We want a corded robotic pool cleaner for private pool owners who are tired of brushing and vacuuming by hand. It should scrub the floor and walls up to the waterline, and filter the water as it goes. It runs from a supply on the deck. Pools go up to 12 by 6 m and 2 m deep, chlorinated or salt, and the supply has to stand 3.5 m back from the edge, in rain and sun. We plan 20,000 a year.

The robot must fit a 480 by 480 mm deck locker with 240 mm of height, handle and all, and weigh no more than 10 kg dry without its cable, since one person lifts it out. Only 24 V may go into the water, with 150 W for everything that runs there. The mains side is a normal 230 V two-pin socket. I want at least 10 m/min on the floor, 15 m³/h through the filter, everything over 0.2 mm caught, and room for 2 kg of wet debris. The owner picks one, two or three hours and walks away, so the cable mustn't wind itself up. Emptying takes no tools. A 12 mm test finger must not reach anything that spins in the pump, even with the filter out. Whatever the owner opens has to stay shut against a 50 N pull.

On making it: we have the usual appliance suppliers for sheet metal, castings, plastics, rubber, machined parts, extrusions, springs, wire, foam and textiles, plus electronics assembly and a catalogue of motors and drive parts. Final assembly and tank testing are ours.

The designer's answer:

**What the pool asks for**

The farthest corner sets the cable. From the middle of a long side it is √(6² + 6²) = 8.5 m away; with 3.5 m of deck and 2 m of depth that makes 14 m, so I take 16 m.

For the drive I use a deliberately hard case: the whole 10 kg hanging on the brushes. That is 98 N, or 49 N a side. In normal running the robot is almost weightless, and the pump's jet must press it to the wall.

**Pump in the middle, filters at both ends**

Water enters through two floor slots, passes a basket at each end and leaves upward through a central propeller. At 18 m³/h, my estimate, the jet leaves the 68 mm propeller at about 1.45 m/s and pushes back with 5 kg/s × 1.45 m/s = 7 N.

One large basket in the middle would push the pump aside. With the pump 90 mm off centre and rollers 150 mm from the middle, the 7 N would split 5.6 to 1.4 N between the rollers, and one end would lose its grip. A bag loaded from below would mean turning over a wet robot, so the baskets lift out at the top.

**Scrubbing and steering with the same rollers**

Wheels plus a separate brush would need another drive. Instead two 90 mm brush rollers, 300.5 mm apart, carry the robot. Each is split in the middle, and each side has its own motor, so it steers by running the sides unequally.

A motor inside each driven roller half would need its own sealed housing. I keep both gearmotors, the pump motor and the control board in one central box. A toothed belt drives one roller on each side, and a toothed track ties it to the other roller.

**Torque from motor to floor**

The belt reduces 36:16, or 2.25:1. The hard case needs 49 N × 0.045 m / 2.25 = 0.98 N·m a motor, against 1.2 N·m rated and 3 N·m peak. At 110 rpm the brushes run at 49 rpm, or 13.8 m/min.

On the pinion's 12.9 mm pitch radius, the belt pulls 93 N rated and 232 N at peak. I estimate that it bears 130 N running and 290 N at a stall. The pinion overhangs two 6900 bearings whose centres are 12 mm apart. At peak the outer one carries 232 × 38.15 / 12 = 738 N, under its static rating of about 1.3 kN. The stainless shaft is weakest near the root of the 6 mm square that carries the pinion, where the M4 thread ends: 232 × 7.65 / 31 = 57 MPa of bending and 3000 / (0.208 × 6³) = 67 MPa of torsion, which the hole raises to about 78 MPa; together that is about 150 MPa, under annealed 316's yield of about 200 MPa. Fatigue at that notch is still to be worked out.

The gearmotor drives this shaft through a sintered Oldham sleeve, which passes torque but no belt pull. There is no tensioner. The box's boss is piloted in the side plate, and the rollers stand slightly wider than the belt lengths ask, to take up bush play. The track's lower run passes under a ledge that keeps it taut.

In a lasting stall the drive chips would overheat, and a jammed or dry pump would harm its motor or its seals. So the software stops all three motors when one of them stands at its current limit for a second, which is 2.5 A for a gearmotor and 7.5 A for the pump. It does the same when the pump draws less than 2 A for ten seconds, since it then runs dry; the 2 A is my estimate, to be set in the tank. After ten seconds it tries again, and after the third stop in a row the robot stays off until the supply is switched on afresh.

**Keeping water out, and fingers**

Two lip seals guard each shaft, and O-rings close the box lid and the pump motor's nose. That nose stands in the stream, which carries off the motor's heat. The box is glass-filled PBT, with its bearing seats bored after moulding.

Bars about 5 mm apart surround the duct's inlet. The outlet grille's ring and curved spokes leave openings about 8 mm wide at most, so a 12 mm finger is stopped at either end.

**Emptying it without tools**

With the handle upright, the owner slids two catches and swings the lids outward. Each catch has a tongue for each lid, and clicks over a pin to stay open or shut. Ribs under the lids hold the baskets down and close their mouths.

A 50 N pull at the seam, right over one tongue, puts 50 × 133 / 125 = 53 N on it. At a lever of about 4.3 mm its 5.6 by 5.2 mm section sees about 9 MPa, where acetal yields at about 60 MPa.

**Weight in water, weight in the hand**

Foam blocks behind the end panels and a hollow blown grip leave the robot an estimated 0.4 kg heavier than water. The handle turns and slides on M6 bolts in slots near the middle, and lies down for storage.

**Materials and tools for 20,000 a year**

This volume pays for moulds, and the sides are the same pieces turned half round, so one mould serves both.

- The tub is ABS; lids, covers, trims and panels are ASA for the sun. So are the side plates, which show through the cover openings, where ABS would grow brittle.
- Pulleys, pinions and roller tubes are acetal, which runs wet. The roller bushes are HDPE.
- Baskets are polypropylene, so that 180 micron polypropylene mesh welds to them.
- Propeller and duct are glass-filled polypropylene.
- Brushes are EPDM, moulded round in four segments that draw off the blades.

Walls are mostly 2.3 to 3.5 mm with draft, and slides are kept for cross holes, windows and hooks. Motor brackets are stamped, drive shafts headed and ground, and meshes, flaps and gaskets die-cut. Motors, belts, bearings, seals, connectors, slip ring and power module are bought.

**Sixteen metres that must not twist**

The floating cable has two 1.5 mm² cores. A sealed slip ring in a small shell on the cable lets it turn. Its splices are potted in steel ferrules, whose shoulders take the pull. At the robot a clamp in the side plate keeps that pull off the gland.

The supply holds a potted 240 W module, a timer board with two keys and three lamps, and a relay that cuts the 24 V output. Its case is flame-retardant PC-ABS, for which a UV-stable grade must yet be chosen. Leads between housing halves have service loops, so they can be plugged before closing.

**Building and mending it**

The motor unit is closed and leak-tested first, then screwed into the tub. The chassis lies on its right plate while panels and rollers go in, and the left plate closes it. Bridge, lids, belts, covers and handle follow, and the baskets drop in last.

A worn brush unhooks from its channel without taking out the roller. Two screws free the bridge above the pump.

**Check against the brief**

- **Volume:** moulds suit it, but cavities and cycle times aren't settled yet.
- **Locker:** met. The robot is 422 mm wide, 214 mm high and about 400 mm long with the handle down, or 430 mm if the handle is slid fully back.
- **Mass:** met at an estimated 9 kg; to be weighed.
- **Reach:** met from the middle of a long side, 16 m against 14 m. From a corner it takes 13.4 + 5.5 = 18.9 m, so the buyer must say where the supply may stand, or the cable must grow.
- **24 V and 150 W:** met at rated load, 6.2 A × 24 V = 149 W. Starts and jams miss it, with up to 12.5 A, or 300 W; unless the buyer allows such peaks, the control board must cap the motors' total current.
- **Two-pin socket:** met, with a CEE 7/17 plug on a class II supply.
- **Walls up to the waterline:** not met as drawn. With 21.7 V left behind the cable, the jet falls to about 7 × (21.7 / 24)² = 5.7 N. The 0.4 kg in water weighs 3.9 N, so this holds the robot only with friction above 0.68, and above 1 once 0.18 litres of it stand out of the water.
- **Floor speed:** met. The cable's 0.37 Ω drops 2.3 V at 6.2 A, which leaves roughly 12 m/min.
- **Flow:** to be tested. The 18 m³/h is an estimate, and the cable's voltage drop lowers it to about 16, against the 15 asked. The loss through a filling mesh has to be calculated.
- **0.2 mm filtering:** met by the mesh; leakage round the baskets to be tested.
- **2 kg of debris:** two baskets of about 2 litres, 1 kg each; to be tested with wet leaves.
- **One, two or three hours:** met by the timer's settings.
- **Cable winding up:** to be tested in long runs.
- **Test finger:** met by the openings, with baskets in or out.
- **No tools to empty:** met.
- **50 N on the lids:** the tongues have ample strength; the catches' plates, the lids' eyes and the lid shells are to be tested.
- **Sealing at 2 m, and weather:** to be tested.
- **Chlorine and salt:** not shown. Chlorine attacks acetal, so all acetal parts, the catches and cable clamp too, need an ageing test in chlorinated and salt pool water, or another plastic.

The weakest point is grip near the waterline. As the body leaves the water it loses buoyancy, and 5.7 N of jet cannot hold it much higher. Before release it needs more thrust within the 150 W, and more buoyancy that stays under water, though less than 0.4 kg of it so that the robot still sinks; it must then climb a wet pool wall to the waterline on the full 16 m of cable. Still to be worked out are a propeller and duct that push harder on the same power, and a place for the foam that stays under water whichever end climbs. The model has neither yet: it still has the pump and foam that give the figures above.

design.py (build123d, millimetres) builds the pieces and their assembly, and ends with product, the parts list, where each made piece names the folder of its shop programs. Its other words: bodies: what moves as one, the first standing still; joins: how the copies of a body hold; joints: a tree, each at 0 in the pose drawn; after: joints that move first; holds_by: the pair that keeps a setting, or hand, or load; stops: copies that meet at the end of a range; couples: gears, screws, belts and cables; followers: pushed along until they touch; rolls: how it runs on the floor; cables: drawn only; order: each copy with the way it comes from, and how far; show: about six seconds of the product at work; comes_out: pulls right out; along: threaded on before the wire is fixed; beside: lies by the product; limbs: a latch, tab or flap that bends as part of its piece; yearly: how many are made in a year; spec: the ratings, loads, sizes and flows of such a product; turn: leaves its place by turning; drives: what moves each axis; tools: tool points with their payload. Part 1 of 3:

FILE: design.py
"""Robotic pool cleaner with two skid-steered brush rollers, a top outlet, a swivel and a deck supply.

Pieces of a side are drawn with x along the robot, y up and z outward from the middle plane.
Both sides are the same pieces, turned half round about the pump's axis.
"""
import math
from functools import cache

from build123d import *


# ---- Rollers and belts
TAKE_UP = 0.25  # a little more than the play of a roller in its bush, so that belt and track run taut
AXLE_X, BRUSH_R = 150 + TAKE_UP, 45
AXLE_H = BRUSH_R
AXLE_D, AXLE_END, HUB_R = 10, 167, 7.4
PINION_AT = (-12.6, 64.5)
XL_PITCH, XL_CORD, XL_TOOTH, XL_BACK = 5.08, 0.25, 1.3, 1.0  # 162XL belt
T10_PITCH, T10_CORD, T10_TOOTH, T10_BACK = 10, 0.9, 2.5, 2.0  # T10-750 belt
PINION_TEETH, PULLEY_TEETH, TRACK_TEETH = 16, 36, 15
BELT_TEETH, TRACK_BELT_TEETH = 81, 75
PINION_R, PULLEY_R = (n * XL_PITCH / math.tau for n in (PINION_TEETH, PULLEY_TEETH))
TRACK_R = TRACK_TEETH * T10_PITCH / math.tau
BELT_LANE, TRACK_LANE = (168.9, 178.4), (180.5, 195.5)
PULLEY_WEB, PULLEY_OUT, FLANGE_R = (188.3, 190.8), 195.7, 27
BLADE_ROWS, BLADE_PHASE, BLADE_PARTS, BLADE_RIBS, BRUSH_SPAN = 20, -5, 5, 15, (13, 141)
SLEEVE_WALL, SLEEVE_STRETCH = 2.7, 0.55
CHANNEL, CHANNEL_END = [(22.5, -4.4), (29, -1.2), (29, 1.2), (22.5, 4.4)], 141.3
CHANNEL_BED = [(20.3, -6.6), (29, -8), (29, 8), (20.3, 6.6)]
TUBE_R, TUBE_SPAN = 27, (10, 151.5)
DISC_R, RIM_R = 30, 29.5
JOURNAL_R, BUSH_R, BOSS_OUT, SPLINES = 12.5, 15, 186, 10
JOURNAL_PLAY, BUSH_GRIP = 0.16, 0.03  # a side
RING_R, RING_W = 42, 19

# ---- Body
WALL = 2.5
COVE, RIB_COVE = 1.2, 0.8  # radii of the inside corners between walls, and at the roots of ribs
BAY_IN, BAY_RIM, BAY_TOP = 155, 166.7, 84
PLATE_IN, PLATE_OUT = 167.5, 170
PANEL_SLOPE, PANEL_LENGTH, PANEL_RIBS, TAB_T = 68, 46.5, (5, 43), 1.1
SHOULDER, SHOULDER_R, CROWN = (138, 197.5), 40, (0, 217, 750)
ROOF = [(SHOULDER[0] + 100 / math.tan(math.radians(PANEL_SLOPE)), SHOULDER[1] - 100), (*SHOULDER, SHOULDER_R), CROWN]
PROUD_ROOF, PROUD = [(163, 137, 80), (138.3, 197.9, 40.5), (0, 217.5, 750)], 0.5
LEDGE_X, LEDGE_RAMP, LEDGE_H, LEDGE_OUT = 74, 63, (22, 25), 197.5
HOOK_X, HOOK_SLOT = 56, (182, 188.2)
POSTS, LEDGE_POST = [(x, 48) for x in (-95, 95)], (20, 29)
DIMPLES = [(s * x, h) for s in (-1, 1) for x, h in ((43, 96), (71, 90), (100, 96))]
GROMMET_AT, CABLE_D = (PINION_AT[0], 112), 9
CLAMP_SPAN, CLAMP_HALF, CLAMP_HIGH, CLAMP_EAR, CLAMP_SCREW_X, CLAMP_BITE = (156, 166), 14, 10.5, 3, 10, 0.6
COVER_BASE, COVER_RIM, COVER_OUT, COVER_WALL = 170.2, 175, 202, 2.3
COVER_EDGE = [(193, 17, 24), (193, 72, 26), (172, 99, 24), *PROUD_ROOF]
COVER_FACE = [(179, 17.5, 22), (179, 66, 20), (148, 89, 14), (139, 112, 40), (122, 171, 26), (0, 186, 700)]
WINDOW_FOOT = [(104, 95, 6), (116, 120, 10), (109, 171, 14)]
WINDOW_MOUTH = [(120, 73, 14), (145, 100, 16), (128, 198, 34)]
LEAN = [(72, COVER_OUT), (209, 175.5)]
TRIM_X, TRIM_FOOT, SEAM = 86, 150, 0.3
COVER_SCREWS, COVER_SEAT, COVER_RISE = [(x, 189) for x in (-104, 104)], 165, 1.2
TRIM_SCREW = (0, 198)
TUB_SCREWS = [(s * x, h) for s in (-1, 1) for x, h in ((80, 22), (120, 165))]
DOWELS, DOWEL_D, DOWEL_LONG, PLATE_SPRUE = [(x, 22) for x in (-45, 45)], 4, 7, (15, 72)
TUB_WALL, TUB_FLOOR, TUB_RIM, TUB_STEP, RIM_X = 3.5, 16, 180, 87, 128
TUB_SIDE = [(94, TUB_FLOOR, 9), (123.6, 176)]
INTAKE, DRAIN, DRAIN_Y = (70, 85, -110, 110), (-12, 12, -35, 35), 62
THROAT_LEAD, GUIDE_H, GUIDE_REACH, GUIDE_X, GUIDE_Y = 3, (38, 62), 10, 68, 90
FLAP_T, FLAP_HOLE, PEG_H, FLAP_SWING, DRAIN_SWING = 1.5, 3, 3, 60, 25
INLET_PEGS = [(63.4, y) for y in range(-100, 101, 50)]
DRAIN_PEGS = [(-18, y) for y in (-30, 0, 30)]

# ---- Lids, bridge and baskets
LID_HALF, LID_GAP, LID_CUT_R, LID_LIP, LID_SEAM = 167, 3, 39, 204.5, 0.8
HINGE_DEEP, LID_TAIL, LID_PIN_D, LID_PIN_END, LID_SWING = 7, 12, 6.8, 172.8, 110
DECK, BRIDGE_X, BRIDGE_FOOT = (191.5, 194), 49, TUB_RIM - WALL
OUTLET_R, GRILLE, SPOKES = 36, (182, 185), 16
PLATEAU, PLATEAU_TOP = (-19, 19, 85, 137), 197
EYE_X, EYE_Y, CATCH_TRAVEL = 11, (140, 142.5), 8.5
CATCH_X, CATCH_Y, CATCH_SCREW_Y, CATCH_H = 25, (62, PLATEAU[3]), (78, 126), (188.7, 191.2)
TONGUE_H, TONGUE_TIP, THUMB_Y, THUMB_TOP = 186, 145, (124.8, 129), 214
EYE_WINDOW = (TONGUE_H - 0.8, CATCH_H[1] + 0.6)
WELL_X, WELL_END, WELL_FLOOR, WELL_LEAN = 21.7, 149.2, 180.8, 3.5
DETENT_Y, DETENT_R, DETENT_RISE, FINGER_X, FINGER_ROOT = 64, 2.5, 0.8, (2.7, 5.2), 84
BASKET_H, BASKET_RIM, BASKET_WALL, MESH = (30, TUB_RIM), 158.5, 2.3, 0.3
BASKET_FOOT, BASKET_MOUTH, SKIRT = (56.3, 92.4, 142), (53.5, 118, 146), 8
BRIM_EDGE, BRIM_SLOPE, BRIM_WIDE, BRIM_HALF, BRIM_T = (RIM_X, 193.5), 6, 83, 153, (1.9, 3.1)
LID_RIBS, SEAL_RIB_Y = (48, 104), 150

# ---- Handle
PIVOT, SLOT_HALF, SLIDER_D, BOLT_SEAT = (11, 172.5), 20, 12, 203.2
SLOT_SCREWS = [(x, PIVOT[1]) for x in (-36, 36)]
POCKET_FLOOR = (174.3, 176.5)
SLOT_FOOT, SLIDER_COLLAR, NUT_POCKET, NUT_SEAT, DOG = 170.5, (17, 8), 157.4, 168, (3.6, 2.8)
SLIDER_SPAN = (SLOT_FOOT - 0.3 - SLIDER_COLLAR[1], POCKET_FLOOR[1] + 0.3)
ARM, ARM_SPAN, GRIP_R, GRIP_WALL = 190, (190, 211), 24, 2.2
NECK_R, NECK_END, CAP_FOOT = 13, 199.5, 192
REST_X, REST_TIP, REST_WALL = 17, 182.5, 14

# ---- Motor unit
BOX_X, BOX_Y, BOX_H, BOX_WALL, BOX_LID = 42, 130.5, (29, 134), 4, 138
FLANGE_X, FLANGE_Y = 52.5, 141
BOX_SCREWS = [(s * x, s * y) for s in (-1, 1) for x, y in [(14, -136.5), *((48, y) for y in range(-115, 116, 46))]]
BOX_FEET = [(x, y) for x in (-26, 26) for y in (-112, 112)]
FOOT_D, FOOT_SOCKET, FOOT_HOLE = 9.4, 10.6, 5.2
GEAR_R, GEAR_SPAN, GEAR_PCD, BRACKET_T, BRACKET_FOOT = 21, (33, 117), 35, 2, 39.5
BRACKET_SCREWS, REST_XS = [(28, 14), (28, 36)], (0, 45)
SHAFT_D, SHAFT_FLAT, SHAFT_SPAN = 8, 3, (126.6, 176)
BEARING_D, BEARING_W, BEARINGS_AT = 10, 6, (132.5, 144.5)  # 6900
SEAL_D, SEALS_AT, SEAL_W, SEAT_R, SEAT_OUT, PILOT_D = 9.95, (151.5, 157.5), 6, 11, 163.5, 29
COUPLING_D, COUPLING_SPAN, COUPLING_DEEP, COUPLING_FLOAT, TANG = 16, (119.4, 131.9), 5.5, 0.5, 7.5
PUMP_R, PUMP_H, PUMP_NECK_R, PUMP_NOSE_R, PUMP_RELIEF = 31.5, (44, 124), 28, 22, 0.25
PUMP_EARS, PUMP_TABS = [(x, y) for x in (-20, 20) for y in (-34, 34)], (-3, -9)
PROP_R, PROP_H, PROP_MIDDLE, PROP_BLADES = 34, (156, 174), 166, 4
DUCT_H, GUARD_BARS = (156, 181.7), 36
DUCT_FEET = [(x, y) for x in (-30, 30) for y in (-39, 39)]
BOARD, BOARD_T, BOARD_CORNER, BOARD_AT = (66, 76), 1.6, 2, (0, -85, 126)
BOARD_HOLES = [(x, y) for x in (-28, 28) for y in (-33, 33)]
BOARD_PLUGS, BOARD_INLET = {"right": (25, 21), "pump": (25, -7), "left": (25, -21)}, (25, 7)
POLE_PITCH, POLE_HOLE, PLUG_H = 3.96, 1.7, 16.5  # JST VH
PLUG_WAYS = {"right": 2, "pump": 3, "left": 2}  # the pump's has no middle post, so no lead closes a circuit on the other kind
POWER_PITCH, POWER_HOLE, POWER_PLUG_H, POWER_PIN_D, POWER_SLEEVE_D = 5, 1.8, 17.5, 2, 2.8  # XT30

# ---- Swivel and supply
SWIVEL_R, SWIVEL_HALF, SWIVEL_GROOVES = 19.5, 61, (-38, -17, 17, 38)
SWIVEL_AT, SWIVEL_DROOP = (GROMMET_AT[0], -411, 84), 12.5
SWIVEL_SCREWS = [(11.5, y) for y in (-28, 28)]
SUPPLY_AT, SUPPLY_TURN, SUPPLY_WALL = (-194, 926, 108), 36, 3
SUPPLY_ROWS = [(0, 125, 107.5), (12, 124, 107), (23, 120.5, 104), (32, 112, 96), (39, 98, 83), (44, 73, 62)]
CARRY_SLOT, FOOT_X = [(55, 71, 6), (64, 93, 6)], 50
FOIL_EDGE, FOIL_T, KEY_Y = (-55, 55, -44, 52, 9), 0.5, 9
TIMER_KEY, POWER_KEY = (-8, KEY_Y), (19, KEY_Y)
LAMPS = [(-25, KEY_Y + step) for step in (-10.5, 0, 10.5)]
SOCKET_Y, MAINS_Y, MAINS_D = -36, -11, 6
CORD_GRIP_X, CORD_GRIP_HOLES, CORD_GRIP_GAP, CORD_GRIP_T = 97, 16, 4.8, 3
PORT_X, PORT_Z, GASKET_T, GASKET_GAP = 125.5, 17, 1.5, 1
SUPPLY_SCREWS = [(x, y) for x in (-94, 94) for y in (-60, 60)]
MODULE, MODULE_AT, MODULE_EAR = (150, 86, 32), (0, -18, -28), 82
TIMER_BOARD, TIMER_H = (110, 60), 31
TIMER_HOLES = [(x, KEY_Y + y) for x in (-36, -3, 36) for y in (-20, 20)]
TIMER_PLUGS = {"in": (47, KEY_Y), "out": (-47, KEY_Y)}
MAT_EDGE, MAT_RIM, MAT_SQUEEZE = (-30.7, 35.3, KEY_Y - 16.3, KEY_Y + 16.3, 6), 2.2, 1.3

# ---- Thread-forming screws: pilot and clearance hole
PILOT = {2.9: 2.3, 3: 2.4, 3.5: 2.8, 4.2: 3.35}
CLEAR = {2.9: 3.2, 3.5: 3.9, 4.2: 4.6}
CHAMFER = 0.5
CUT, KEEP = Mode.SUBTRACT, Mode.INTERSECT


# ======== Sketches and features

def outline(corners):
    """A closed sketch through corners (x, y) or (x, y, radius)."""
    if sum(a[0] * b[1] - a[1] * b[0] for a, b in zip(corners, [*corners[1:], corners[0]])) < 0:
        corners = corners[::-1]
    points, runs, edges = [Vector(c[0], c[1]) for c in corners], [], []
    for k, corner in enumerate(corners):
        radius, p = corner[2] if len(corner) > 2 else 0, points[k]
        back, on = (points[k - 1] - p).normalized(), (points[(k + 1) % len(points)] - p).normalized()
        half = math.acos(back.dot(on)) / 2
        reach = radius / math.tan(half)
        runs.append((p + back * reach, p + (back + on).normalized() * (radius / math.sin(half) - radius), p + on * reach) if radius else (p,))
    for run, following in zip(runs, runs[1:] + runs[:1]):
        if len(run) == 3:
            edges.append(Edge.make_three_point_arc(*run))
        if (following[0] - run[-1]).length > 1e-6:
            edges.append(Edge.make_line(run[-1], following[0]))
    return Face(Wire(edges))


def both_sides(half):
    """The corners of a symmetric outline, from those of its right half, bottom to top."""
    return [*half, *((-x, *rest) for x, *rest in reversed(half) if x)]


def inset(corners, by):
    """Corners that run anticlockwise, moved inward."""
    points, moved = [Vector(c[0], c[1]) for c in corners], []
    for k, corner in enumerate(corners):
        a, b = (points[k] - points[k - 1]).normalized(), (points[(k + 1) % len(points)] - points[k]).normalized()
        p = points[k] + Vector(-a.Y - b.Y, a.X + b.X) * (by / (1 + a.dot(b)))
        moved.append((p.X, p.Y, *(max(r - by * math.copysign(1, a.cross(b).Z), 0.5) for r in corner[2:])))
    return moved


def oblong(x0, x1, y0, y1, radius=0):
    return outline([(x0, y0, radius), (x1, y0, radius), (x1, y1, radius), (x0, y1, radius)])


def disc(radius, at=(0, 0)):
    return Pos(*at) * Face(Wire.make_circle(radius))


def polar(radius, degrees, about=(0, 0)):
    return (about[0] + radius * math.cos(math.radians(degrees)), about[1] + radius * math.sin(math.radians(degrees)))


def loop(wheels, grow=0):
    """The outline of a band round wheels (x, y, radius), which are listed anticlockwise."""
    pairs, edges = list(zip(wheels, wheels[1:] + wheels[:1])), []
    leave = [math.degrees(math.atan2(b[1] - a[1], b[0] - a[0]) - math.acos((a[2] - b[2]) / math.dist(a[:2], b[:2]))) for a, b in pairs]
    for k, (a, b) in enumerate(pairs):
        wrap = (leave[k] - leave[k - 1]) % 360
        edges.append(Edge.make_three_point_arc(*(polar(a[2] + grow, leave[k - 1] + wrap * t, a) for t in (0, 0.5, 1))))
        edges.append(Edge.make_line(polar(a[2] + grow, leave[k], a), polar(b[2] + grow, leave[k], b)))
    return Face(Wire(edges))


def pad(sketch, z0, z1, draft=1.0, mode=Mode.ADD, on=Plane.XY):
    """Extrudes a sketch from z0 to z1 above a plane; it narrows by the draft on its way."""
    solid = extrude(sketch, abs(z1 - z0), dir=(0, 0, 1), taper=draft, mode=Mode.PRIVATE)
    return add(on * Pos(0, 0, z0) * (solid if z1 > z0 else solid.mirror(Plane.XY)), mode=mode)


def pegs(places, z0, z1, d, draft=1.0, mode=Mode.ADD, on=Plane.XY):
    """Round bosses or holes, d across at z0, that narrow by the draft toward z1."""
    high, way = abs(z1 - z0), (0, 0, math.copysign(1, z1 - z0))
    planes = [Plane((x, y, z0), x_dir=(1, 0, 0), z_dir=way) for x, y in places]
    tip = d / 2 - high * math.tan(math.radians(draft))
    return add([on * (Solid.make_cone(d / 2, tip, high, p) if draft else Solid.make_cylinder(d / 2, high, p)) for p in planes], mode=mode)


def holes(places, z0, z1, d, draft=0.0, on=Plane.XY):
    return pegs(places, z0, z1, d, draft, CUT, on)


def turned(profile, mode=Mode.ADD, arc=360):
    """Revolves a profile of corners (radius, z) about z."""
    return add(revolve(Plane.XZ * outline(profile), Axis.Z, arc, mode=Mode.PRIVATE), mode=mode)


def edges_at(body, z):
    """The edges that lie level at a height."""
    return body.edges().filter_by(lambda edge: all(abs((edge @ t).Z - z) < 0.01 for t in (0, 0.3, 0.7)))


def roots(body, z):
    """The edges that the last feature has left at a height."""
    new = body.edges(Select.LAST)
    return edges_at(body, z).filter_by(lambda edge: edge in new)


def lean_of(length, draft=0.5):
    return length * math.tan(math.radians(draft))


def pilots(places, z0, z1, screw, on=Plane.XY):
    """Cored holes for thread-forming screws; they have the pilot's size half way down."""
    return holes(places, z0, z1, PILOT[screw] + lean_of(abs(z1 - z0), 0.6), 0.6, on)


def lying_boss(x, h, root, end, side):
    """A screw boss that lies along y on a rib from the height root; its inner end is drafted."""
    top = h + math.copysign(4, h - root)
    with BuildPart() as boss:
        pegs([(x, h)], end, end - 15, 7.6, 0)
        pad(outline([(x - 3.95, root), (x + 3.95, root), (x + 3.8, h), (x - 3.8, h)]), end, end - 15, 0)
        pad(outline([(root, end), (root, end - 14.5), (top, end - 14), (top, end)]), x - 5, x + 5, 0, KEEP, ALONG)
    add(side * boss.part)


CENTRE = [(0, 0)]
ALONG = Plane.YZ  # sketches across the x axis: (y, z)
ACROSS = Plane.XZ  # sketches across the y axis: (x, z), standing out toward -y
SIDES = [Location(ACROSS), Rot(0, 0, 180) * Location(ACROSS)]
TURNS = [Location(), Rot(0, 0, 180)]
AXLES = [(-AXLE_X, AXLE_H), (AXLE_X, AXLE_H)]

# The lid ends just past the shoulder's radius. Its tail, below the hinge, swings inward and stops under the tub's rim.
ROOF_SLOPE = math.degrees(math.atan2(CROWN[1] - SHOULDER[1], SHOULDER[0]))
LID_EDGE = polar(SHOULDER_R * math.tan(math.radians(PANEL_SLOPE - ROOF_SLOPE) / 2), -PANEL_SLOPE, SHOULDER)
LID_END = polar(2, -PANEL_SLOPE, LID_EDGE)
HINGE = polar(-HINGE_DEEP, 90 - PANEL_SLOPE, polar(-LID_TAIL, -PANEL_SLOPE, LID_END))
LID_STOP = polar(HINGE_DEEP - WALL, 90 - PANEL_SLOPE - LID_SWING, polar(LID_TAIL, -PANEL_SLOPE - LID_SWING, HINGE))[1]
PANEL_TOP = polar(LID_SEAM, -PANEL_SLOPE, LID_END)
TUB_LEAN = (TUB_SIDE[1][0] - TUB_SIDE[0][0]) / (TUB_SIDE[1][1] - TUB_SIDE[0][1])
# The handle lies with its grip on the rear edges of the side plates.
GRIP_REACH = (LID_EDGE[0] + PIVOT[0]) * math.sin(math.radians(PANEL_SLOPE)) + (LID_EDGE[1] - PIVOT[1]) * math.cos(math.radians(PANEL_SLOPE)) + PROUD + GRIP_R
HANDLE_DROOP = math.degrees(math.acos(GRIP_REACH / ARM)) - (90 - PANEL_SLOPE)
HANDLE_SWING = round(180 + 2 * HANDLE_DROOP, 1)
# A basket's brim slopes with the lid: its outer edge meets the lid's shoulder, and the lid's ribs bear on the rest.
BRIM = Pos(BRIM_EDGE[0], 0, BRIM_EDGE[1]) * Rot(0, BRIM_SLOPE, 0)
# The drive belt's teeth are counted from where it runs onto the top of the pulley.
BELT_WHEELS = [(*AXLES[0], PULLEY_R), (*PINION_AT, PINION_R)]
BELT_SPAN = math.dist(AXLES[0], PINION_AT)
BELT_ON = math.degrees(math.atan2(PINION_AT[1] - AXLE_H, PINION_AT[0] + AXLE_X) + math.acos((PULLEY_R - PINION_R) / BELT_SPAN))
PINION_PHASE = BELT_ON + math.degrees(math.sqrt(BELT_SPAN**2 - (PULLEY_R - PINION_R) ** 2) / PINION_R)


# ======== Chassis

def bay(by, top):
    """The low tray of a side plate, round both roller bosses."""
    return outline(inset(both_sides([(AXLE_X + RIM_R, AXLE_H - RIM_R, RIM_R), (AXLE_X + RIM_R, 62.5, RIM_R), (164, 73.5, 3), (164, top + by)]), by))


def handle_slot(half):
    return loop([(x, PIVOT[1], half) for x in (-SLOT_HALF + 0.2, SLOT_HALF - 0.2)])


def cover_cup(at, radius):
    """Slotted upward, since the cover's bosses rise as its top is swung out."""
    return loop([(at[0], at[1] + rise, radius) for rise in (0, COVER_RISE)])


def clamp_socket(by):
    return Pos(*GROMMET_AT) * oblong(-CLAMP_HIGH - by, CLAMP_HIGH + by, -CLAMP_HALF - by, CLAMP_HALF + by, 0.5 + by)


def make_side_plate():
    floor, rib_top = BAY_IN + WALL, 163
    with BuildPart() as ledge:
        for x in (-40, 40):
            pad(oblong(x - 0.9, x + 0.9, LEDGE_H[0], 42), floor, 183)
        pad(outline([(LEDGE_H[1] - 1, floor), (40, floor), (LEDGE_H[1] - 1, 182)]), -50, 50, 0, KEEP, ALONG)
        pad(oblong(-LEDGE_X, LEDGE_X, *LEDGE_H), floor, LEDGE_OUT, 0.5)
        fillet(ledge.edges().group_by(Axis.Z)[-1].filter_by(Axis.Y), 9)
        for x in (-HOOK_X, HOOK_X):
            pad(oblong(x - 6, x + 6, *HOOK_SLOT), -LEDGE_H[0], -LEDGE_H[1], 0, CUT, ACROSS)
        for s in (-1, 1):  # ramps lead the track's teeth under the ledge
            pad(outline([(s * LEDGE_RAMP, 19), (s * LEDGE_RAMP, LEDGE_H[0] + 0.1), (s * (LEDGE_X + 2), LEDGE_H[0] + 1.6), (s * (LEDGE_X + 2), 19)]), LEDGE_OUT, TRACK_LANE[0] - 1.5, 0.55, CUT)
        pad(oblong(-25, -6, LEDGE_H[0] + 0.6, 39, 1), floor, 178)
        pad(oblong(-22.8, -8.2, LEDGE_H[1] + 0.4, 36.8, 0.5), 178, floor, 1, CUT)
        for half, h0, h1, top in ((65, LEDGE_H[1] - 1, LEDGE_H[1] + 1.2, 168), (50, 30.6, 32.4, 164)):  # arched ribs
            with BuildPart(mode=Mode.PRIVATE) as arch:
                pad(oblong(-half, half, h0, h1), floor, top, 0.55)
                pad(outline(both_sides([(half, floor), (half - 12, top, 20)])), -h0, -h1, 0, KEEP, ACROSS)
            add(arch.part)
        pegs([LEDGE_POST], floor, 185, 9.4)
        holes([LEDGE_POST], 185, floor, 5, 0.5)
    with BuildPart() as plate:
        pad(bay(0, BAY_TOP + 1), BAY_IN, BAY_RIM)
        pad(outline([(BAY_TOP, BAY_IN), (BAY_TOP + WALL, BAY_IN), (BAY_TOP + WALL + 0.3, PLATE_IN), (BAY_TOP, PLATE_IN)]), -163.5, 163.5, 0, on=ALONG)
        pad(bay(WALL, BAY_TOP), BAY_RIM, floor, mode=CUT)
        fillet(edges_at(plate, floor), COVE)
        pad(outline(both_sides([(164, BAY_TOP), (168.5, 112, 20), *PROUD_ROOF])), PLATE_IN, PLATE_OUT, 0)
        fillet(edges_at(plate, PLATE_IN).filter_by(Axis.X).sort_by(SortBy.LENGTH)[-1], COVE)
        # Roller bosses with their ring and ribs
        pegs(AXLES, floor, BOSS_OUT, 35.5, 0.5)
        fillet(roots(plate, floor), COVE)
        for x, h in AXLES:
            pad(disc(23.2, (x, h)) - disc(21.5, (x, h)), floor, rib_top)
            for angle, reach in ((0, 44), (28, 44), (-28, 44), *((a, RIM_R - 1.2) for a in (135, -135, 180))):
                pad(Pos(x, h) * Rot(0, 0, angle + 180 * (x > 0)) * oblong(16, reach, -0.8, 0.8), floor, rib_top - 0.5)
            cross = x - math.copysign(40, x)
            pad(oblong(cross - 0.8, cross + 0.8, h - 21.5, h + 21.5), floor, rib_top - 0.5)
        holes(AXLES, BOSS_OUT, BAY_IN, 2 * BUSH_R, 0.5)
        for x, h in AXLES:
            pad(oblong(x - 2.1, x + 2.1, h - 19, h), BOSS_OUT, BOSS_OUT - 2.9, 0, CUT)
        # Track ledge, and posts that locate the cover
        add(ledge.part)
        fillet(roots(plate, floor).filter_by(Axis.X).sort_by(SortBy.LENGTH)[-1], COVE)
        pegs(POSTS, floor, 185, 9.4)
        with BuildPart(mode=Mode.PRIVATE) as gusset:
            pad(oblong(-9, 9, -0.9, 0.9), floor, 182, 0.55)
            pad(outline(both_sides([(8.5, floor), (5.2, 182)])), -1, 1, 0, KEEP, ACROSS)
        add([Pos(*at) * Rot(0, 0, angle) * gusset.part for at in POSTS for angle in (45, 135)])
        holes(POSTS, 185, 173, 4.7, 0.5)
        holes(POSTS, BAY_IN, 171, 5.4, 1)
        pad(oblong(54, 88, 27, 70, 4), floor, floor + 0.8, 0)
        holes(DIMPLES, PLATE_OUT, PLATE_OUT - 1.3, 4)
        holes([(31, 61)], floor, floor - 1.3, 6)
        for x in (-36, -33, 4):  # seams of the panel round the pinion, which is moulded with the plate
            pad(oblong(x - 0.4, x + 0.4, 43, BAY_TOP - 1), floor, floor - 0.4, 0, CUT)
        # Inside: cups for the cover's bosses, a pocket for the handle's nut, bosses for the trim, ribs beside the brushes
        for at in COVER_SCREWS:
            pad(cover_cup(at, 6.7), PLATE_IN, COVER_SEAT - WALL)
            pad(cover_cup(at, 4.4), PLATE_OUT, COVER_SEAT, 1, CUT)
        pad(handle_slot(SLIDER_COLLAR[0] / 2 + 3.3), PLATE_IN, BAY_IN + 0.2)
        fillet(roots(plate, PLATE_IN), COVE)
        pad(handle_slot(SLIDER_COLLAR[0] / 2 + 0.9), PLATE_OUT, NUT_POCKET, 1, CUT)
        fillet(roots(plate, NUT_POCKET), COVE)
        pegs(SLOT_SCREWS, PLATE_IN, 158, 8)
        for x, h in SLOT_SCREWS:
            pad(oblong(x, math.copysign(30.5, x), h - 3, h + 3), PLATE_IN, 158)
        pilots(SLOT_SCREWS, PLATE_OUT, 159.7, 3.5)
        for s in (-1, 1):
            pad(outline([(s * 157, BAY_TOP + 1.5), (s * 159, BAY_TOP + 1.5), (s * 143.5, 123), (s * 141.5, 123)]), PLATE_IN, BAY_IN + 0.5)
            # A stepped ledge under the bridge's foot and the basket's rim
            for x0, x1, h0, h1 in ((45, 54, BRIDGE_FOOT - 2, BRIDGE_FOOT), (53, 55, BRIDGE_FOOT - 2, TUB_RIM - 0.1), (54, 119.5, TUB_RIM - 2.1, TUB_RIM - 0.1)):
                pad(oblong(s * x0, s * x1, h0, h1), PLATE_IN, BAY_IN, 0.55)
            fillet(roots(plate, PLATE_IN).filter_by(Axis.X).sort_by(SortBy.LENGTH)[-2:], RIB_COVE)
        holes([*COVER_SCREWS, *TUB_SCREWS, TRIM_SCREW], BAY_IN, PLATE_OUT, CLEAR[3.5])
        # Dowels for the tub, the pilot of the motor box's boss, and a socket whose floor takes the pull of the cable's clamp
        pegs(DOWELS, BAY_IN, BAY_IN - DOWEL_LONG + 2, DOWEL_D, 0.55)
        pegs(DOWELS, BAY_IN - DOWEL_LONG + 2, BAY_IN - DOWEL_LONG, DOWEL_D - 2 * lean_of(DOWEL_LONG - 2, 0.55), 25)
        pegs([PLATE_SPRUE], BAY_IN, BAY_IN - DOWEL_LONG, 4.4)  # stub of the sprue
        holes([PINION_AT], BAY_IN, floor, PILOT_D)
        holes([PINION_AT], BAY_IN, BAY_IN + 0.7, PILOT_D + 1.4, 45)
        pad(clamp_socket(2.2), PLATE_IN, CLAMP_SPAN[0] + 2, 0.55)
        fillet(roots(plate, PLATE_IN), COVE)
        pad(clamp_socket(0.4), CLAMP_SPAN[0] + 2, CLAMP_SPAN[1], 0.55, CUT)
        pad(clamp_socket(1.2), CLAMP_SPAN[0] + 2, CLAMP_SPAN[0] + 3.5, 30, CUT)
        holes([GROMMET_AT], CLAMP_SPAN[1], PLATE_IN, 19)
        for s in (-1, 1):
            # The lid's pin drops into a notch, which the cover's rim shuts
            pad(loop([(s * HINGE[0], HINGE[1] + rise, LID_PIN_D / 2 + 0.2) for rise in (0, 20)]), PLATE_IN, PLATE_OUT, 0, CUT)
            for rib in PANEL_RIBS:
                corners = [polar(deep, 90 - PANEL_SLOPE, polar(rib + along, -PANEL_SLOPE, PANEL_TOP)) for along, deep in ((-1.2, -2.3), (1.2, -2.3), (1.2, -10.7), (-1.2, -10.7))]
                pad(outline([(s * x, h) for x, h in corners]), PLATE_IN, PLATE_OUT, 0, CUT)
            for x in (37, 106):
                pad(oblong(s * x - 1.8, s * x + 1.8, 91, 99), PLATE_IN, PLATE_OUT, 0, CUT)
        # The small plate under the cable is moulded with the side plate
        pad(oblong(GROMMET_AT[0] - 16, GROMMET_AT[0] + 16, BAY_TOP + 2, GROMMET_AT[1] + 2) - disc(12.3, GROMMET_AT), PLATE_OUT, PLATE_OUT - 0.5, 0, CUT)
        holes([GROMMET_AT], PLATE_IN, PLATE_OUT, 16)
    return plate.part


def tub_section(by):
    return outline(inset(both_sides([*TUB_SIDE, (1.1 * TUB_SIDE[1][0] - 0.1 * TUB_SIDE[0][0], 1.1 * TUB_SIDE[1][1] - 0.1 * TUB_SIDE[0][1])]), by))


def hook_windows(places):
    return [oblong(x - 1.1, x + 1.1, y + s * 1.2, y + s * 2.5) for x, y in places for s in (-1, 1)]


def flap_hooks(places, face, back, on=Location()):
    """T-shaped pegs on a wall's face, over which a flap is stretched; a window under each barb frees the mould."""
    rise = math.copysign(1, face - back)
    half = [(1.2, 0), (1.2, FLAP_T), (2.3, FLAP_T), (2.3, FLAP_T + 0.5), (1.2, PEG_H)]
    for x, y in places:
        pad(outline([(y + u, face + rise * v) for u, v in both_sides(half)]), x - 1, x + 1, 0, on=on * ALONG.location)
    for window in hook_windows(places):
        pad(window, back, face, 0, CUT, on)


def intake(by):
    return oblong(INTAKE[0] - by, INTAKE[1] + by, INTAKE[2] - by, INTAKE[3] + by, 4 + by)


@cache
def guide_rib():
    """Its ramp faces -x."""
    inside, (knee, top) = TUB_FLOOR + TUB_WALL, GUIDE_H
    with BuildPart() as rib:
        pad(oblong(-0.2, GUIDE_REACH + 1.6, -1.3, 1.3), inside, top, 0.55)
        pad(outline([(0, knee), (GUIDE_REACH, top), (-1, top), (-1, knee)]), -2, 2, 0, CUT, ACROSS)
    return rib.part


def make_tub():
    """Floor and end walls"""
    inside, neck = TUB_FLOOR + TUB_WALL, TUB_SIDE[0][0] + TUB_LEAN * (LID_STOP - TUB_FLOOR)
    uppers = [(x, h) for x, h in TUB_SCREWS if h > TUB_STEP]
    ribs = []
    for run, mode in ((12.5, CUT), (-12.5, KEEP)):  # the upper bosses lie in the wall, and run out upward outside it and downward inside
        with BuildPart() as half:
            for side in SIDES:
                for x, h in uppers:
                    lying_boss(x, h, h + run, PLATE_IN, side)
            pad(tub_section(TUB_WALL / 2), -PLATE_OUT, PLATE_OUT, 0, mode, ACROSS)
        ribs.append(half.part)
    with BuildPart() as tub:
        pad(outline(both_sides([TUB_SIDE[0], (neck, LID_STOP), (RIM_X - 2.6, LID_STOP), (RIM_X, LID_STOP + 0.3), (RIM_X, TUB_RIM)])), -PLATE_IN, PLATE_IN, 0, on=ACROSS)
        pad(tub_section(TUB_WALL), -PLATE_IN, PLATE_IN, 0, CUT, ACROSS)
        for s in (-1, 1):
            step = [(BAY_IN, 0), (PLATE_OUT, 0), (PLATE_OUT, TUB_STEP + 3.7), (PLATE_IN - 1, TUB_STEP + 0.2), (BAY_IN, TUB_STEP)]  # bevelled for the side plate's radius
            pad(outline([(s * y, h) for y, h in step]), -RIM_X, RIM_X, 0, CUT, ALONG)
        add(ribs)
        for side in SIDES:
            for x, h in TUB_SCREWS:
                end = BAY_IN if h < TUB_STEP else PLATE_IN
                if h < TUB_STEP:
                    lying_boss(x, h, inside - 1, end, side)
                pilots([(x, h)], end, end - 11.5, 3.5, on=side)
            for x, h in DOWELS:
                lying_boss(x, h, inside - 1, BAY_IN, side)
            holes(DOWELS, BAY_IN, BAY_IN - 12, DOWEL_D + 0.2, 0.55, side)
        for turn in TURNS:
            # Ribs lead a basket's foot to the intake throat, whose bevel then finds its skirt
            x0, _, y = basket_size(GUIDE_H[0], -0.5)
            for s in (-1, 1):
                add(turn * Pos(x0, s * GUIDE_Y) * Rot(0, 0, 180) * guide_rib())
                add(turn * Pos(GUIDE_X, s * y) * Rot(0, 0, s * 90) * guide_rib())
            bevel = BASKET_H[0] - THROAT_LEAD
            pad(turn * intake(3.1), inside, bevel)
            pad(turn * intake(3.1 - lean_of(bevel - inside, 1)), bevel, BASKET_H[0], 33)
            pad(turn * intake(0.4), TUB_FLOOR, BASKET_H[0], mode=CUT)
            # Drain window, with pegs for its flap
            drain = turn * Pos(0, DRAIN_Y)
            for y0, y1 in ((DRAIN[2], -1.5), (1.5, DRAIN[3])):
                pad(drain * oblong(*DRAIN[:2], y0, y1, 3), TUB_FLOOR, inside, 0, CUT)
            flap_hooks(DRAIN_PEGS, TUB_FLOOR, inside, drain)
        pegs(CENTRE, TUB_FLOOR, TUB_FLOOR - PEG_H, 4.6)  # stub of the sprue
        # The motor box is located by the side plates; its feet and their screws have room for both mouldings' shrinkage
        pegs(BOX_FEET, inside, inside + 2.5, FOOT_SOCKET + 4, 0)
        holes(BOX_FEET, inside + 2.5, inside, FOOT_SOCKET, 1)
        holes(BOX_FEET, TUB_FLOOR, inside, FOOT_HOLE)
    return tub.part


def leaning_face(depth):
    """What lies behind the cover's face, which is upright below and leans in above."""
    (h0, z0), (h1, z1) = LEAN
    down = COVER_WALL * depth
    return outline([(0, 160), (225, 160), (225, z1 + (z1 - z0) / (h1 - h0) * (225 - h1) - down), (h0, z0 - down), (0, z0 - down)])


@cache
def side_skin(depth):
    """Cover and trim as one body: their outside at depth 0, their inside at depth 1."""
    inward, down = 2.1 * depth, 1.3 * depth
    with BuildPart() as skin:
        rows = ((COVER_EDGE, 0, COVER_BASE - depth), (COVER_EDGE, 0.15, COVER_RIM - down), (COVER_FACE, 0, COVER_OUT + 0.5 - down))
        loft([Pos(0, 0, z) * outline(inset(both_sides(c), inward + more)) for c, more, z in rows], ruled=True)
        pad(leaning_face(depth), -200, 200, 0, KEEP, ALONG)
        rows = ((WINDOW_FOOT, 0.1, COVER_BASE - 2), (WINDOW_FOOT, 0, COVER_BASE + 1.4 - 0.9 * depth), (WINDOW_MOUTH, 0, COVER_OUT + 1.5 - down))
        loft([Pos(0, 0, z) * outline(inset(both_sides(c), more - inward)) for c, more, z in rows], ruled=True, mode=CUT)
    return skin.part


@cache
def pulley_room():
    """Where the cover's rim is left off, round the pulleys and along the track."""
    inner = COVER_OUT - COVER_WALL
    with BuildPart() as room:
        pad(outline([(-40, 140), (47, 140), (47, 193), (44, inner), (-40, inner)]), -250, 250, 0, on=ALONG)
        for s in (-1, 1):
            pad(outline([(40, 140), (91, 140), (91, COVER_BASE - 1), (66, 193), (40, 193)]), s * 152, s * 250, 0, on=ALONG)
    return room.part


def cover_room():
    """The inside of the cover, rounded where its face bends, and where it meets the flanks and the window's slope."""
    end = TRIM_X - 1
    with BuildPart() as room:
        add(side_skin(1))
        fillet(edges_at(room, COVER_OUT - COVER_WALL).filter_by(Axis.X).sort_by(SortBy.LENGTH)[-1], 5)
        pad(oblong(-end, end, TRIM_FOOT, 230), 160, 210, 0, CUT)
        rim = [edge for face in room.faces() if face.normal_at().Z > 0.95 for edge in face.edges()]
        fillet([edge for edge in rim if rim.count(edge) == 1 and abs(abs(edge.center().X) - end) > 0.01], 2)
    return room.part


def make_side_cover():
    inner, top = COVER_OUT - COVER_WALL, LEDGE_H[1] - lean_of(HOOK_SLOT[1] - BAY_IN - WALL) + 0.02
    with BuildPart() as hooks:  # they catch in the ledge's slots, and lift out when the cover's top is swung outward
        for x in (-HOOK_X, HOOK_X):
            pad(oblong(x - 5.3, x + 5.3, top - 3, top + 4), inner + 0.5, 183)
        pad(outline([(top, inner + 0.5), (top, 188.1), (top - 0.7, 188.1), (top - 0.7, 187), (top + 0.3, 183), (top + 1.3, 183), (top + 1.7, inner + 0.5)]), -LEDGE_X, LEDGE_X, 0, KEEP, ALONG)
    with BuildPart() as cover:
        add(side_skin(0))
        add(cover_room(), mode=CUT)
        add(pulley_room(), mode=CUT)
        pad(oblong(-TRIM_X, TRIM_X, TRIM_FOOT, 230), 160, 210, 0, CUT)
        pegs(COVER_SCREWS, 178.2, COVER_SEAT, 8.6)
        fillet(cover.edges(Select.NEW), RIB_COVE)
        pilots(COVER_SCREWS, COVER_SEAT, 176.3, 3.5)
        pegs(POSTS, inner + 0.5, 177, 4.5, 0.5)
        fillet(roots(cover, inner), RIB_COVE)
        add(hooks.part)
    return cover.part


def slot_housing(by):
    return oblong(-46.5 + by, 46.5 - by, PIVOT[1] - 18 + by, PIVOT[1] + 18 - by, 17 - by)


def make_trim():
    with BuildPart() as under_housing:
        pad(slot_housing(2.2), COVER_BASE - 1, POCKET_FLOOR[0], 2)
        fillet(edges_at(under_housing, POCKET_FLOOR[0]), RIB_COVE)
    with BuildPart() as room:
        add(side_skin(1))
        fillet(room.faces().filter_by(lambda face: face.inner_wires()).sort_by(Axis.Z)[-1].inner_wires()[0].edges(), 2)
        pad(slot_housing(1.4), 190, POCKET_FLOOR[0], 1.5, CUT)
        add(under_housing.part)
    with BuildPart() as boss:
        pegs([TRIM_SCREW], 180, PLATE_OUT, 11.7)
        add(side_skin(0.5), mode=KEEP)
    with BuildPart() as trim:
        pad(slot_housing(0), COVER_BASE, 190, 2)
        pad(leaning_face(0), -60, 60, 0, KEEP, ALONG)
        add(side_skin(0))
        pad(oblong(SEAM - TRIM_X, TRIM_X - SEAM, TRIM_FOOT, 230), 160, 210, 0, KEEP)
        add(room.part, mode=CUT)
        pad(slot_housing(3.8), 188, POCKET_FLOOR[1], 2, CUT)
        fillet(roots(trim, POCKET_FLOOR[1]), RIB_COVE)
        pad(handle_slot(SLIDER_D / 2 + 2.6), POCKET_FLOOR[0], SLOT_FOOT)
        fillet(roots(trim, POCKET_FLOOR[0]), COVE)
        pad(handle_slot(SLIDER_D / 2 + 0.25), POCKET_FLOOR[1], SLOT_FOOT, 0.55, CUT)
        pegs(SLOT_SCREWS, POCKET_FLOOR[0], PLATE_OUT, 8)
        add(boss.part)
        holes([TRIM_SCREW], 180, 173, 7.8, 1)
        holes([*SLOT_SCREWS, TRIM_SCREW], PLATE_OUT, POCKET_FLOOR[1], CLEAR[3.5] + 0.2, 1)
    return trim.part


def depth_of_tub(along):
    """How far the tub's wall lies behind the face of an end panel."""
    (x, h), (out, up) = polar(along, -PANEL_SLOPE, PANEL_TOP), polar(1, 90 - PANEL_SLOPE)
    return (x - TUB_SIDE[0][0] - TUB_LEAN * (h - TUB_FLOOR)) / (out - TUB_LEAN * up)


def make_end_panel():
    """x runs down the slope from the lid's seam, z out of the face."""
    (upper, lower), end = PANEL_RIBS, PLATE_OUT - 0.2
    with BuildPart() as panel:
        pad(outline([(0, 0), (PANEL_LENGTH, 0), (PANEL_LENGTH, -WALL), (1, -WALL)]), -PLATE_OUT, PLATE_OUT, 0, on=ACROSS)  # bevelled for the lid's tail
        tab = [(PANEL_LENGTH, -60), (PANEL_LENGTH, 60), (PANEL_LENGTH - 16, 47, 4), (PANEL_LENGTH - 16, -47, 4)]
        pad(outline(tab), 0, TAB_T, 0)
        for x in PANEL_RIBS:
            pad(oblong(x - 1, x + 1, -PLATE_OUT, PLATE_OUT), -WALL, -10.5, 0.5)
            fillet(roots(panel, -WALL).filter_by(Axis.Y), RIB_COVE)
        pad(oblong(-1, PANEL_LENGTH + 1, -LID_HALF, LID_HALF), -11, TAB_T, 0, KEEP)
        pad(outline(inset(tab, 2)) & oblong(0, lower, -LID_HALF, LID_HALF), -WALL - RIB_COVE, TAB_T - WALL, 0, CUT)
        for x in PANEL_RIBS:  # their ends stand in the side plates
            pad(Pos(x, 0) * outline(both_sides([(0.4, -end), (1, 1 - end), (1, end - 1), (0.4, end)])), -WALL, -10.5, 0.5)
        # The upper rib reaches the tub, so that the pump draws its water from the floor
        pad(oblong(upper - 1, upper + 1, -PLATE_IN + 0.2, PLATE_IN - 0.2), -WALL, 0.2 - depth_of_tub(upper - 1), 0.5)
        pad(oblong(lower - 1, lower + 1, -57, 57), -WALL, TAB_T - WALL, 0)
        fillet(edges_at(panel, TAB_T - WALL), RIB_COVE)
    return panel.part


FLOAT_X, FLOAT_TAIL, FLOAT_HALF = (PANEL_RIBS[0] + 1.2, PANEL_RIBS[1] - 1.2), (62, -32), BAY_IN
FLOAT = [*((x, -WALL - 0.3) for x in FLOAT_X), (FLOAT_X[1], -11), FLOAT_TAIL, *((x, 0.3 - depth_of_tub(x)) for x in (FLOAT_TAIL[0], FLOAT_X[0]))]


def make_float():
    """Closed-cell foam, shut in between panel, ribs and tub; it leaves the robot 0.4 kg heavy in water"""
    with BuildPart() as block:
        pad(outline(FLOAT), -FLOAT_HALF, FLOAT_HALF, 0, on=ACROSS)
    return block.part


# ======== Lids, bridge and catches

def under_roof(depth):
    return outline(inset(both_sides(ROOF), depth))


def make_lid():
    beyond, within = (polar(out, 90 - PANEL_SLOPE, LID_END) for out in (30, -30))
    hinges = [(SIDES[0], HINGE), (SIDES[1], (-HINGE[0], HINGE[1]))]
    with BuildSketch() as section:
        add(under_roof(0))
        add(under_roof(WALL), mode=CUT)
        add(outline([(LID_GAP, within[1]), within, beyond, (beyond[0], 230), (LID_GAP, 230)]), mode=KEEP)
    with BuildPart() as bosses:
        for side, at in hinges:
            lying_boss(*at, HINGE[1] + 12, LID_HALF, side)
        pad(under_roof(1), -LID_HALF, LID_HALF, 0, KEEP, ACROSS)
    with BuildPart() as seal:  # this rib and its returns hold the basket down and shut its mouth
        x, y = LID_RIBS[0], SEAL_RIB_Y
        pad(oblong(x - 0.9, RIM_X - 1, -y - 0.9, y + 0.9, 3) - oblong(x + 0.9, RIM_X, 0.9 - y, y - 0.9, 1.2), 207, 192, 0.55)
        pad(oblong(-100, 10, -LID_HALF, LID_HALF), 0.1, 20, 0, KEEP, BRIM)
        pad(under_roof(1), -LID_HALF, LID_HALF, 0, KEEP, ACROSS)
    with BuildPart() as flanges:
        for s in (-1, 1):
            pad(outline([(s * LID_HALF, 180), (s * LID_HALF, 210), (s * (LID_HALF - 2), 210), (s * (LID_HALF - 1.7), 180)]), LID_GAP, HINGE[0], 0, on=ALONG)
        pad(outline([(LID_GAP, LID_LIP), (60, 201.5), (104, 197.4), (112, 195.6), (HINGE[0], 181), (HINGE[0], 210), (LID_GAP, 210)]), -LID_HALF, LID_HALF, 0, KEEP, ACROSS)
        pad(under_roof(1), -LID_HALF, LID_HALF, 0, KEEP, ACROSS)
    with BuildPart() as lid:
        pad(section.sketch, -LID_HALF, LID_HALF, 0, on=ACROSS)
        # Lip along the seam and round the outlet, with a notch for each catch
        pad(oblong(LID_GAP, LID_GAP + 2, -LID_HALF, LID_HALF), 208, LID_LIP, 0)
        pegs(CENTRE, 207.6, LID_LIP, 2 * LID_CUT_R + 4)
        pad(oblong(-50, LID_GAP, -50, 50), 200, 212, 0, CUT)
        holes(CENTRE, 212, 200, 2 * LID_CUT_R + 0.4, 1)
        for s in (-1, 1):
            pad(oblong(-5, 7, s * 123 - 9, s * 123 + 9, 2), 212, 200, 1, CUT)
            # Eye for the catch, foot on the bridge
            pad(oblong(EYE_X - 6.3, EYE_X + 6.3, *sorted(s * y for y in EYE_Y)), 208, EYE_WINDOW[0] - 3.4, 0.5)
            pad(oblong(EYE_X - 3.5, EYE_X + 3.5, *EYE_WINDOW), -s * 135, -s * 150, 0, CUT, ACROSS)
            pad(oblong(9, 17, s * 60 - 1, s * 60 + 1), 208, DECK[1], 0.5)
        add([bosses.part, seal.part, flanges.part])
        for side, at in hinges:  # hollow hinge pins
            pegs([at], LID_HALF, LID_PIN_END, LID_PIN_D, 0.55, on=side)
            holes([at], LID_PIN_END, LID_HALF - 12, 3.3, 0.55, side)
        pad(oblong(LID_RIBS[1] - 0.8, LID_RIBS[1] + 0.8, -143, 143), 201, 197)
    return lid.part


def bridge_section(by):
    """The room under the bridge's deck, between its skirts."""
    return outline(both_sides([(BRIDGE_X - WALL + 0.15 + by, BRIDGE_FOOT), (BRIDGE_X - WALL + by, DECK[0] + by, COVE + by)]))


def eye_well():
    """The room for the lids' eyes, open upward and toward the catch; its sides lean, since the mould's halves shut at the open one."""
    deep, start = PLATEAU_TOP - WELL_FLOOR, CATCH_Y[1] + 0.15
    with BuildPart() as well:
        pad(oblong(-WELL_X, WELL_X, start - 2, WELL_END), PLATEAU_TOP, WELL_FLOOR, WELL_LEAN)
        fillet(edges_at(well, WELL_FLOOR).sort_by(Axis.Y)[1:], COVE)
        pad(outline([(start, WELL_FLOOR), (start - lean_of(deep, WELL_LEAN), PLATEAU_TOP), (start - 3, PLATEAU_TOP), (start - 3, WELL_FLOOR)]), -WELL_X, WELL_X, 0, CUT, ALONG)
    return well.part


def plateau(by):
    x0, x1, y0, y1 = PLATEAU
    return oblong(x0 + by, x1 - by, y0 + by, y1 - 1.3 * by)

def make_bridge():
    lip = DECK[1] + 2
    with BuildPart() as bridge:
        half = [(52.5, BRIDGE_FOOT), (52.5, TUB_RIM), (BRIDGE_X + 0.15, TUB_RIM, RIB_COVE), (BRIDGE_X, lip, 1), (BRIDGE_X - 2.2, lip), (BRIDGE_X - 2.4, DECK[1], COVE)]
        pad(outline(both_sides(half)), -PLATE_IN, PLATE_IN, 0, on=ACROSS)
        pad(bridge_section(0), -PLATE_IN, PLATE_IN, 0, CUT, ACROSS)
        # Outlet with its grille; its ring is low, so that a finger gets under a lid's edge
        for root, end in ((DECK[1], PLATEAU_TOP), (DECK[0], GRILLE[0])):
            pegs(CENTRE, root, end, 2 * OUTLET_R + 5)
            fillet(roots(bridge, root), COVE)
        holes(CENTRE, PLATEAU_TOP, GRILLE[0], 2 * OUTLET_R + 0.2, 1)
        with BuildSketch(Plane.XY.offset(GRILLE[0])):
            Circle(27.7)
            Circle(26.3, mode=CUT)
            Circle(11)
            with BuildLine(mode=Mode.PRIVATE) as spoke:
                ThreePointArc(polar(10, 4.5), polar(24, 14), polar(OUTLET_R + 1, 39.5))
                Line(polar(OUTLET_R + 1, 39.5), polar(OUTLET_R + 1, 35.9))
                ThreePointArc(polar(OUTLET_R + 1, 35.9), polar(24, 10), polar(10, -4.5))
                Line(polar(10, -4.5), polar(10, 4.5))
            with PolarLocations(0, SPOKES):
                add(Face(spoke.wire()))
        extrude(amount=GRILLE[1] - GRILLE[0], dir=(0, 0, 1))
        for turn in TURNS:
            pad(turn * plateau(0), DECK[1], PLATEAU_TOP)
            fillet(roots(bridge, DECK[1]).sort_by_distance((turn * Pos(0, WELL_END, DECK[1])).position)[1:], RIB_COVE)
            pad(turn * plateau(WALL), DECK[0], PLATEAU_TOP - WALL, 1, CUT)
            fillet(roots(bridge, PLATEAU_TOP - WALL), COVE)
            # Window for the thumb tab and slots for the screws; the catch's plate covers them from below
            pad(turn * oblong(-8, 8, 110, 131, 1), PLATEAU_TOP, PLATEAU_TOP - WALL, 0, CUT)
            for x in (-CATCH_X, CATCH_X):
                pad(turn * loop([(x, CATCH_SCREW_Y[0] - CATCH_TRAVEL + 0.2, 3.5), (x, CATCH_SCREW_Y[1] - 0.2, 3.5)]), *DECK, 0, CUT)
            # The well has a floor, and the catch's apron shuts its side, so the pump draws no water from above; a pin for the detent
            pad(turn * oblong(-WELL_X - 1.6, WELL_X + 1.6, CATCH_Y[1], WELL_END + 1.6), DECK[0], WELL_FLOOR - 2, 0.55)
            fillet(roots(bridge, DECK[0]).sort_by_distance((0, 0, DECK[0]))[1:], COVE)
            add(turn * eye_well(), mode=CUT)
            pegs([(0, DETENT_Y)], DECK[0], CATCH_H[0] - 0.2, 2 * DETENT_R, 0, on=turn)
        for side in SIDES:  # with these two screws out, it lifts off the motor unit
            lying_boss(*TRIM_SCREW, DECK[0] + 1, PLATE_IN, side)
            pilots([TRIM_SCREW], PLATE_IN, PLATE_IN - 11.5, 3.5, on=side)
    return bridge.part


def make_catch():
    """Slid by hand; it stays shut or open, since two fingers must click over the bridge's pin, with about 6 N."""
    (low, top), (start, end) = CATCH_H, CATCH_Y
    screws = [(x, y) for x in (-CATCH_X, CATCH_X) for y in CATCH_SCREW_Y]
    with BuildPart() as tab:
        pad(oblong(-6, 6, *THUMB_Y, 1.2), top, THUMB_TOP, 0.55)
        pad(outline(both_sides([(6.2, top), (6.2, THUMB_TOP, 3)])), -THUMB_Y[0], -THUMB_Y[1], 0, KEEP, ACROSS)
    with BuildPart() as gusset:
        pad(oblong(-1, 1, THUMB_Y[0] - 5, THUMB_Y[0] + 1), top, LID_LIP, 0.55)
        pad(outline([(THUMB_Y[0] - 5, top), (THUMB_Y[1], top), (THUMB_Y[1], LID_LIP), (THUMB_Y[0] + 0.5, LID_LIP)]), -2, 2, 0, KEEP, ALONG)
    with BuildPart() as catch:
        pad(oblong(-CATCH_X - 7, CATCH_X + 7, start, end, 3), low, top, 0)
        pad(oblong(-WELL_X - 1.3, WELL_X + 1.3, end - 2.2, end), low, WELL_FLOOR - 2, 0.55)
        for x in (-EYE_X, EYE_X):  # the tongues' tapered tips find the eyes and draw the lids down
            pad(outline([(end - 1, TONGUE_H), (EYE_Y[1], TONGUE_H), (TONGUE_TIP, low - 0.8), (TONGUE_TIP, low + 0.8), (EYE_Y[1], top), (end - 1, top)]), x - 2.8, x + 2.8, 0, on=ALONG)
        add([tab.part, gusset.part])
        # Fingers, whose noses have ramps of 30 degrees
        (inner, outer), nose = FINGER_X, DETENT_R - DETENT_RISE
        foot, crest = ((DETENT_R + 0.05 - x * math.cos(math.radians(30))) / math.sin(math.radians(30)) for x in (inner, nose))
        y0, y1 = DETENT_Y, DETENT_Y + CATCH_TRAVEL
        gap = [(outer + 2, start - 1), (outer + 2, FINGER_ROOT, 0.9), (outer, FINGER_ROOT, 0.9), (outer, y0 - 1), (inner, y0 - 1),
               (inner, y0 + foot), (nose, y0 + crest), (nose, y1 - crest), (inner, y1 - foot), (inner, FINGER_ROOT, 2)]
        pad(outline(both_sides(gap)), low, top, 0, CUT)
        pegs(screws, top, DECK[1] + 0.2, 6.6, 0)
        pegs(screws, low, 184, 6.6)
        pilots(screws, DECK[1] + 0.2, 185.5, 3)
    return catch.part


# ======== Baskets

def basket_size(h, by=0):
    """Pump side, outer side and half length of a basket at a height."""
    t = (h - BASKET_H[0]) / (BASKET_H[1] - BASKET_H[0])
    x0, x1, y = (a + (b - a) * t for a, b in zip(BASKET_FOOT, BASKET_MOUTH))
    return x0 + by, x1 - by, y - by


def basket_body(by, h0, h1):
    with BuildPart() as body:
        loft([Pos(0, 0, h) * oblong(x0, x1, -y, y, 6 - by) for h in (h0, h1) for x0, x1, y in [basket_size(h, by)]], ruled=True)
    return body.part


MESH_H = (35, 176)
WINDOW_ROWS = ((39, 102), (108, 172))


def make_basket():
    low, top = BASKET_H
    x0, x1, y = basket_size(top, 1)
    wall, seat = oblong(x0, x1, -y, y, 5), oblong(BRIDGE_X + 0.8, RIM_X, -BASKET_RIM, BASKET_RIM, 5)
    root, brim = oblong(9.5 - BRIM_WIDE, -9, -y, y, 5), oblong(-BRIM_WIDE, 0, -BRIM_HALF, BRIM_HALF, 5)
    with BuildPart() as basket:
        add(basket_body(0, low, LID_LIP))
        pad(oblong(-100, 10, -LID_HALF, LID_HALF), 0, 20, 0, CUT, BRIM)
        # The seat lies on tub, bridge and ledges and shuts off the pump's side
        loft([Pos(0, 0, top + rise) * section for rise, section in ((-0.05, wall), (0.1, seat), (BASKET_WALL - 0.2, seat), (BASKET_WALL, wall))], ruled=True)
        # The brim stands free above it: the basket is lifted by its ends
        loft([BRIM * Pos(0, 0, -depth) * section for depth, section in ((BRIM_T[1], root), (BRIM_T[0], brim), (0, brim))], ruled=True)
        add(basket_body(BASKET_WALL, low + BASKET_WALL, LID_LIP), mode=CUT)
        holes([(0, 92)], basket_size(92)[1] + 1, basket_size(92)[1] - 0.9, 7, 10, ALONG)
        lower, upper = WINDOW_ROWS
        for y in (-99, -33, 33, 99):  # eight windows toward the pump
            for row in WINDOW_ROWS:
                pad(oblong(y - 30, y + 30, *row, 2), 50, 62, 0, CUT, ALONG)
        for s in (-1, 1):  # two large and two small ones outward, two at each end
            pad(oblong(*sorted((s * 4, s * 129)), *upper, 3), 85, 130, 0, CUT, ALONG)
            pad(oblong(*sorted((s * 96, s * 129)), lower[0], lower[1] - 12, 3), 85, 130, 0, CUT, ALONG)
            for h0, h1 in WINDOW_ROWS:
                (a0, a1, _), (b0, b1, _) = basket_size(h0, 9.5), basket_size(h1, 9.5)
                pad(outline([(a0, h0, 2), (a1, h0, 2), (b1, h1, 2), (b0, h1, 2)]), s * 135, s * 150, 0, CUT, ACROSS)
        # Inlet, with a flared skirt that fits over the tub's throat and pegs for the flap
        pad(intake(5.3), low, low - SKIRT)
        pad(intake(3.4), low - SKIRT, low, 1, CUT)
        pad(intake(4.4), low - SKIRT, low - SKIRT + 2, 30, CUT)
        pad(intake(0), low, low + BASKET_WALL, 0, CUT)
        flap_hooks(INLET_PEGS, low + BASKET_WALL, low)
    return basket.part


def mesh_planes():
    """Where the meshes lie on the inside of the basket: pump side, outer side and both ends; y runs up each."""
    (a0, a1, ay), (b0, b1, by) = (basket_size(h, BASKET_WALL) for h in MESH_H)
    rise = MESH_H[1] - MESH_H[0]
    walls = [Plane((a0, 0, MESH_H[0]), x_dir=(0, 1, 0), z_dir=(rise, 0, a0 - b0)), Plane((a1, 0, MESH_H[0]), x_dir=(0, -1, 0), z_dir=(-rise, 0, b1 - a1)),
             Plane((0, ay, MESH_H[0]), x_dir=(1, 0, 0), z_dir=(0, -rise, by - ay))]
    return [*walls, Plane((0, -ay, MESH_H[0]), x_dir=(1, 0, 0), z_dir=(0, -rise, ay - by)).offset(-MESH)]


def side_mesh_corners():
    return [(x, y, 3) for x, y in ((-133, 0), (133, 0), (133, MESH_H[1] - MESH_H[0] + 1), (-133, MESH_H[1] - MESH_H[0] + 1))]


def end_mesh_corners():
    (a0, a1, _), (b0, b1, _) = (basket_size(h, 6.5) for h in MESH_H)
    return [(a0, 0, 3), (a1, 0, 3), (b1, MESH_H[1] - MESH_H[0], 3), (b0, MESH_H[1] - MESH_H[0], 3)]


def make_side_mesh():
    with BuildPart() as mesh:
        pad(outline(side_mesh_corners()), 0, MESH, 0)
    return mesh.part


def make_end_mesh():
    with BuildPart() as mesh:
        pad(outline(end_mesh_corners()), 0, MESH, 0)
    return mesh.part


INLET_FLAP, DRAIN_FLAP = (58.9, 89.2, -114, 114, 4), (-23, 16, -39, 39, 4)


def flap(size, places):
    with BuildPart() as sheet:
        pad(oblong(*size), 0, FLAP_T, 0)
        holes(places, 0, FLAP_T, FLAP_HOLE)
    return sheet.part


def make_inlet_flap():
    return flap(INLET_FLAP, INLET_PEGS)


def make_drain_flap():
    return flap(DRAIN_FLAP, DRAIN_PEGS)


# ======== Handle

ARM_ENDS = [(0, 0, 20.5), (ARM, 0, GRIP_R + 0.5)]


@cache
def arm_body(depth):
    inner, outer = ARM_SPAN
    with BuildPart() as body:
        rows = ((depth, inner - depth), (0.04 + 1.02 * depth, inner + 2.5), (1.2 + depth, outer - 6 - 0.3 * depth), (5 + 0.55 * depth, outer - depth))
        loft([Pos(0, 0, z) * loop(ARM_ENDS, -by) for by, z in rows], ruled=True)
    return body.part
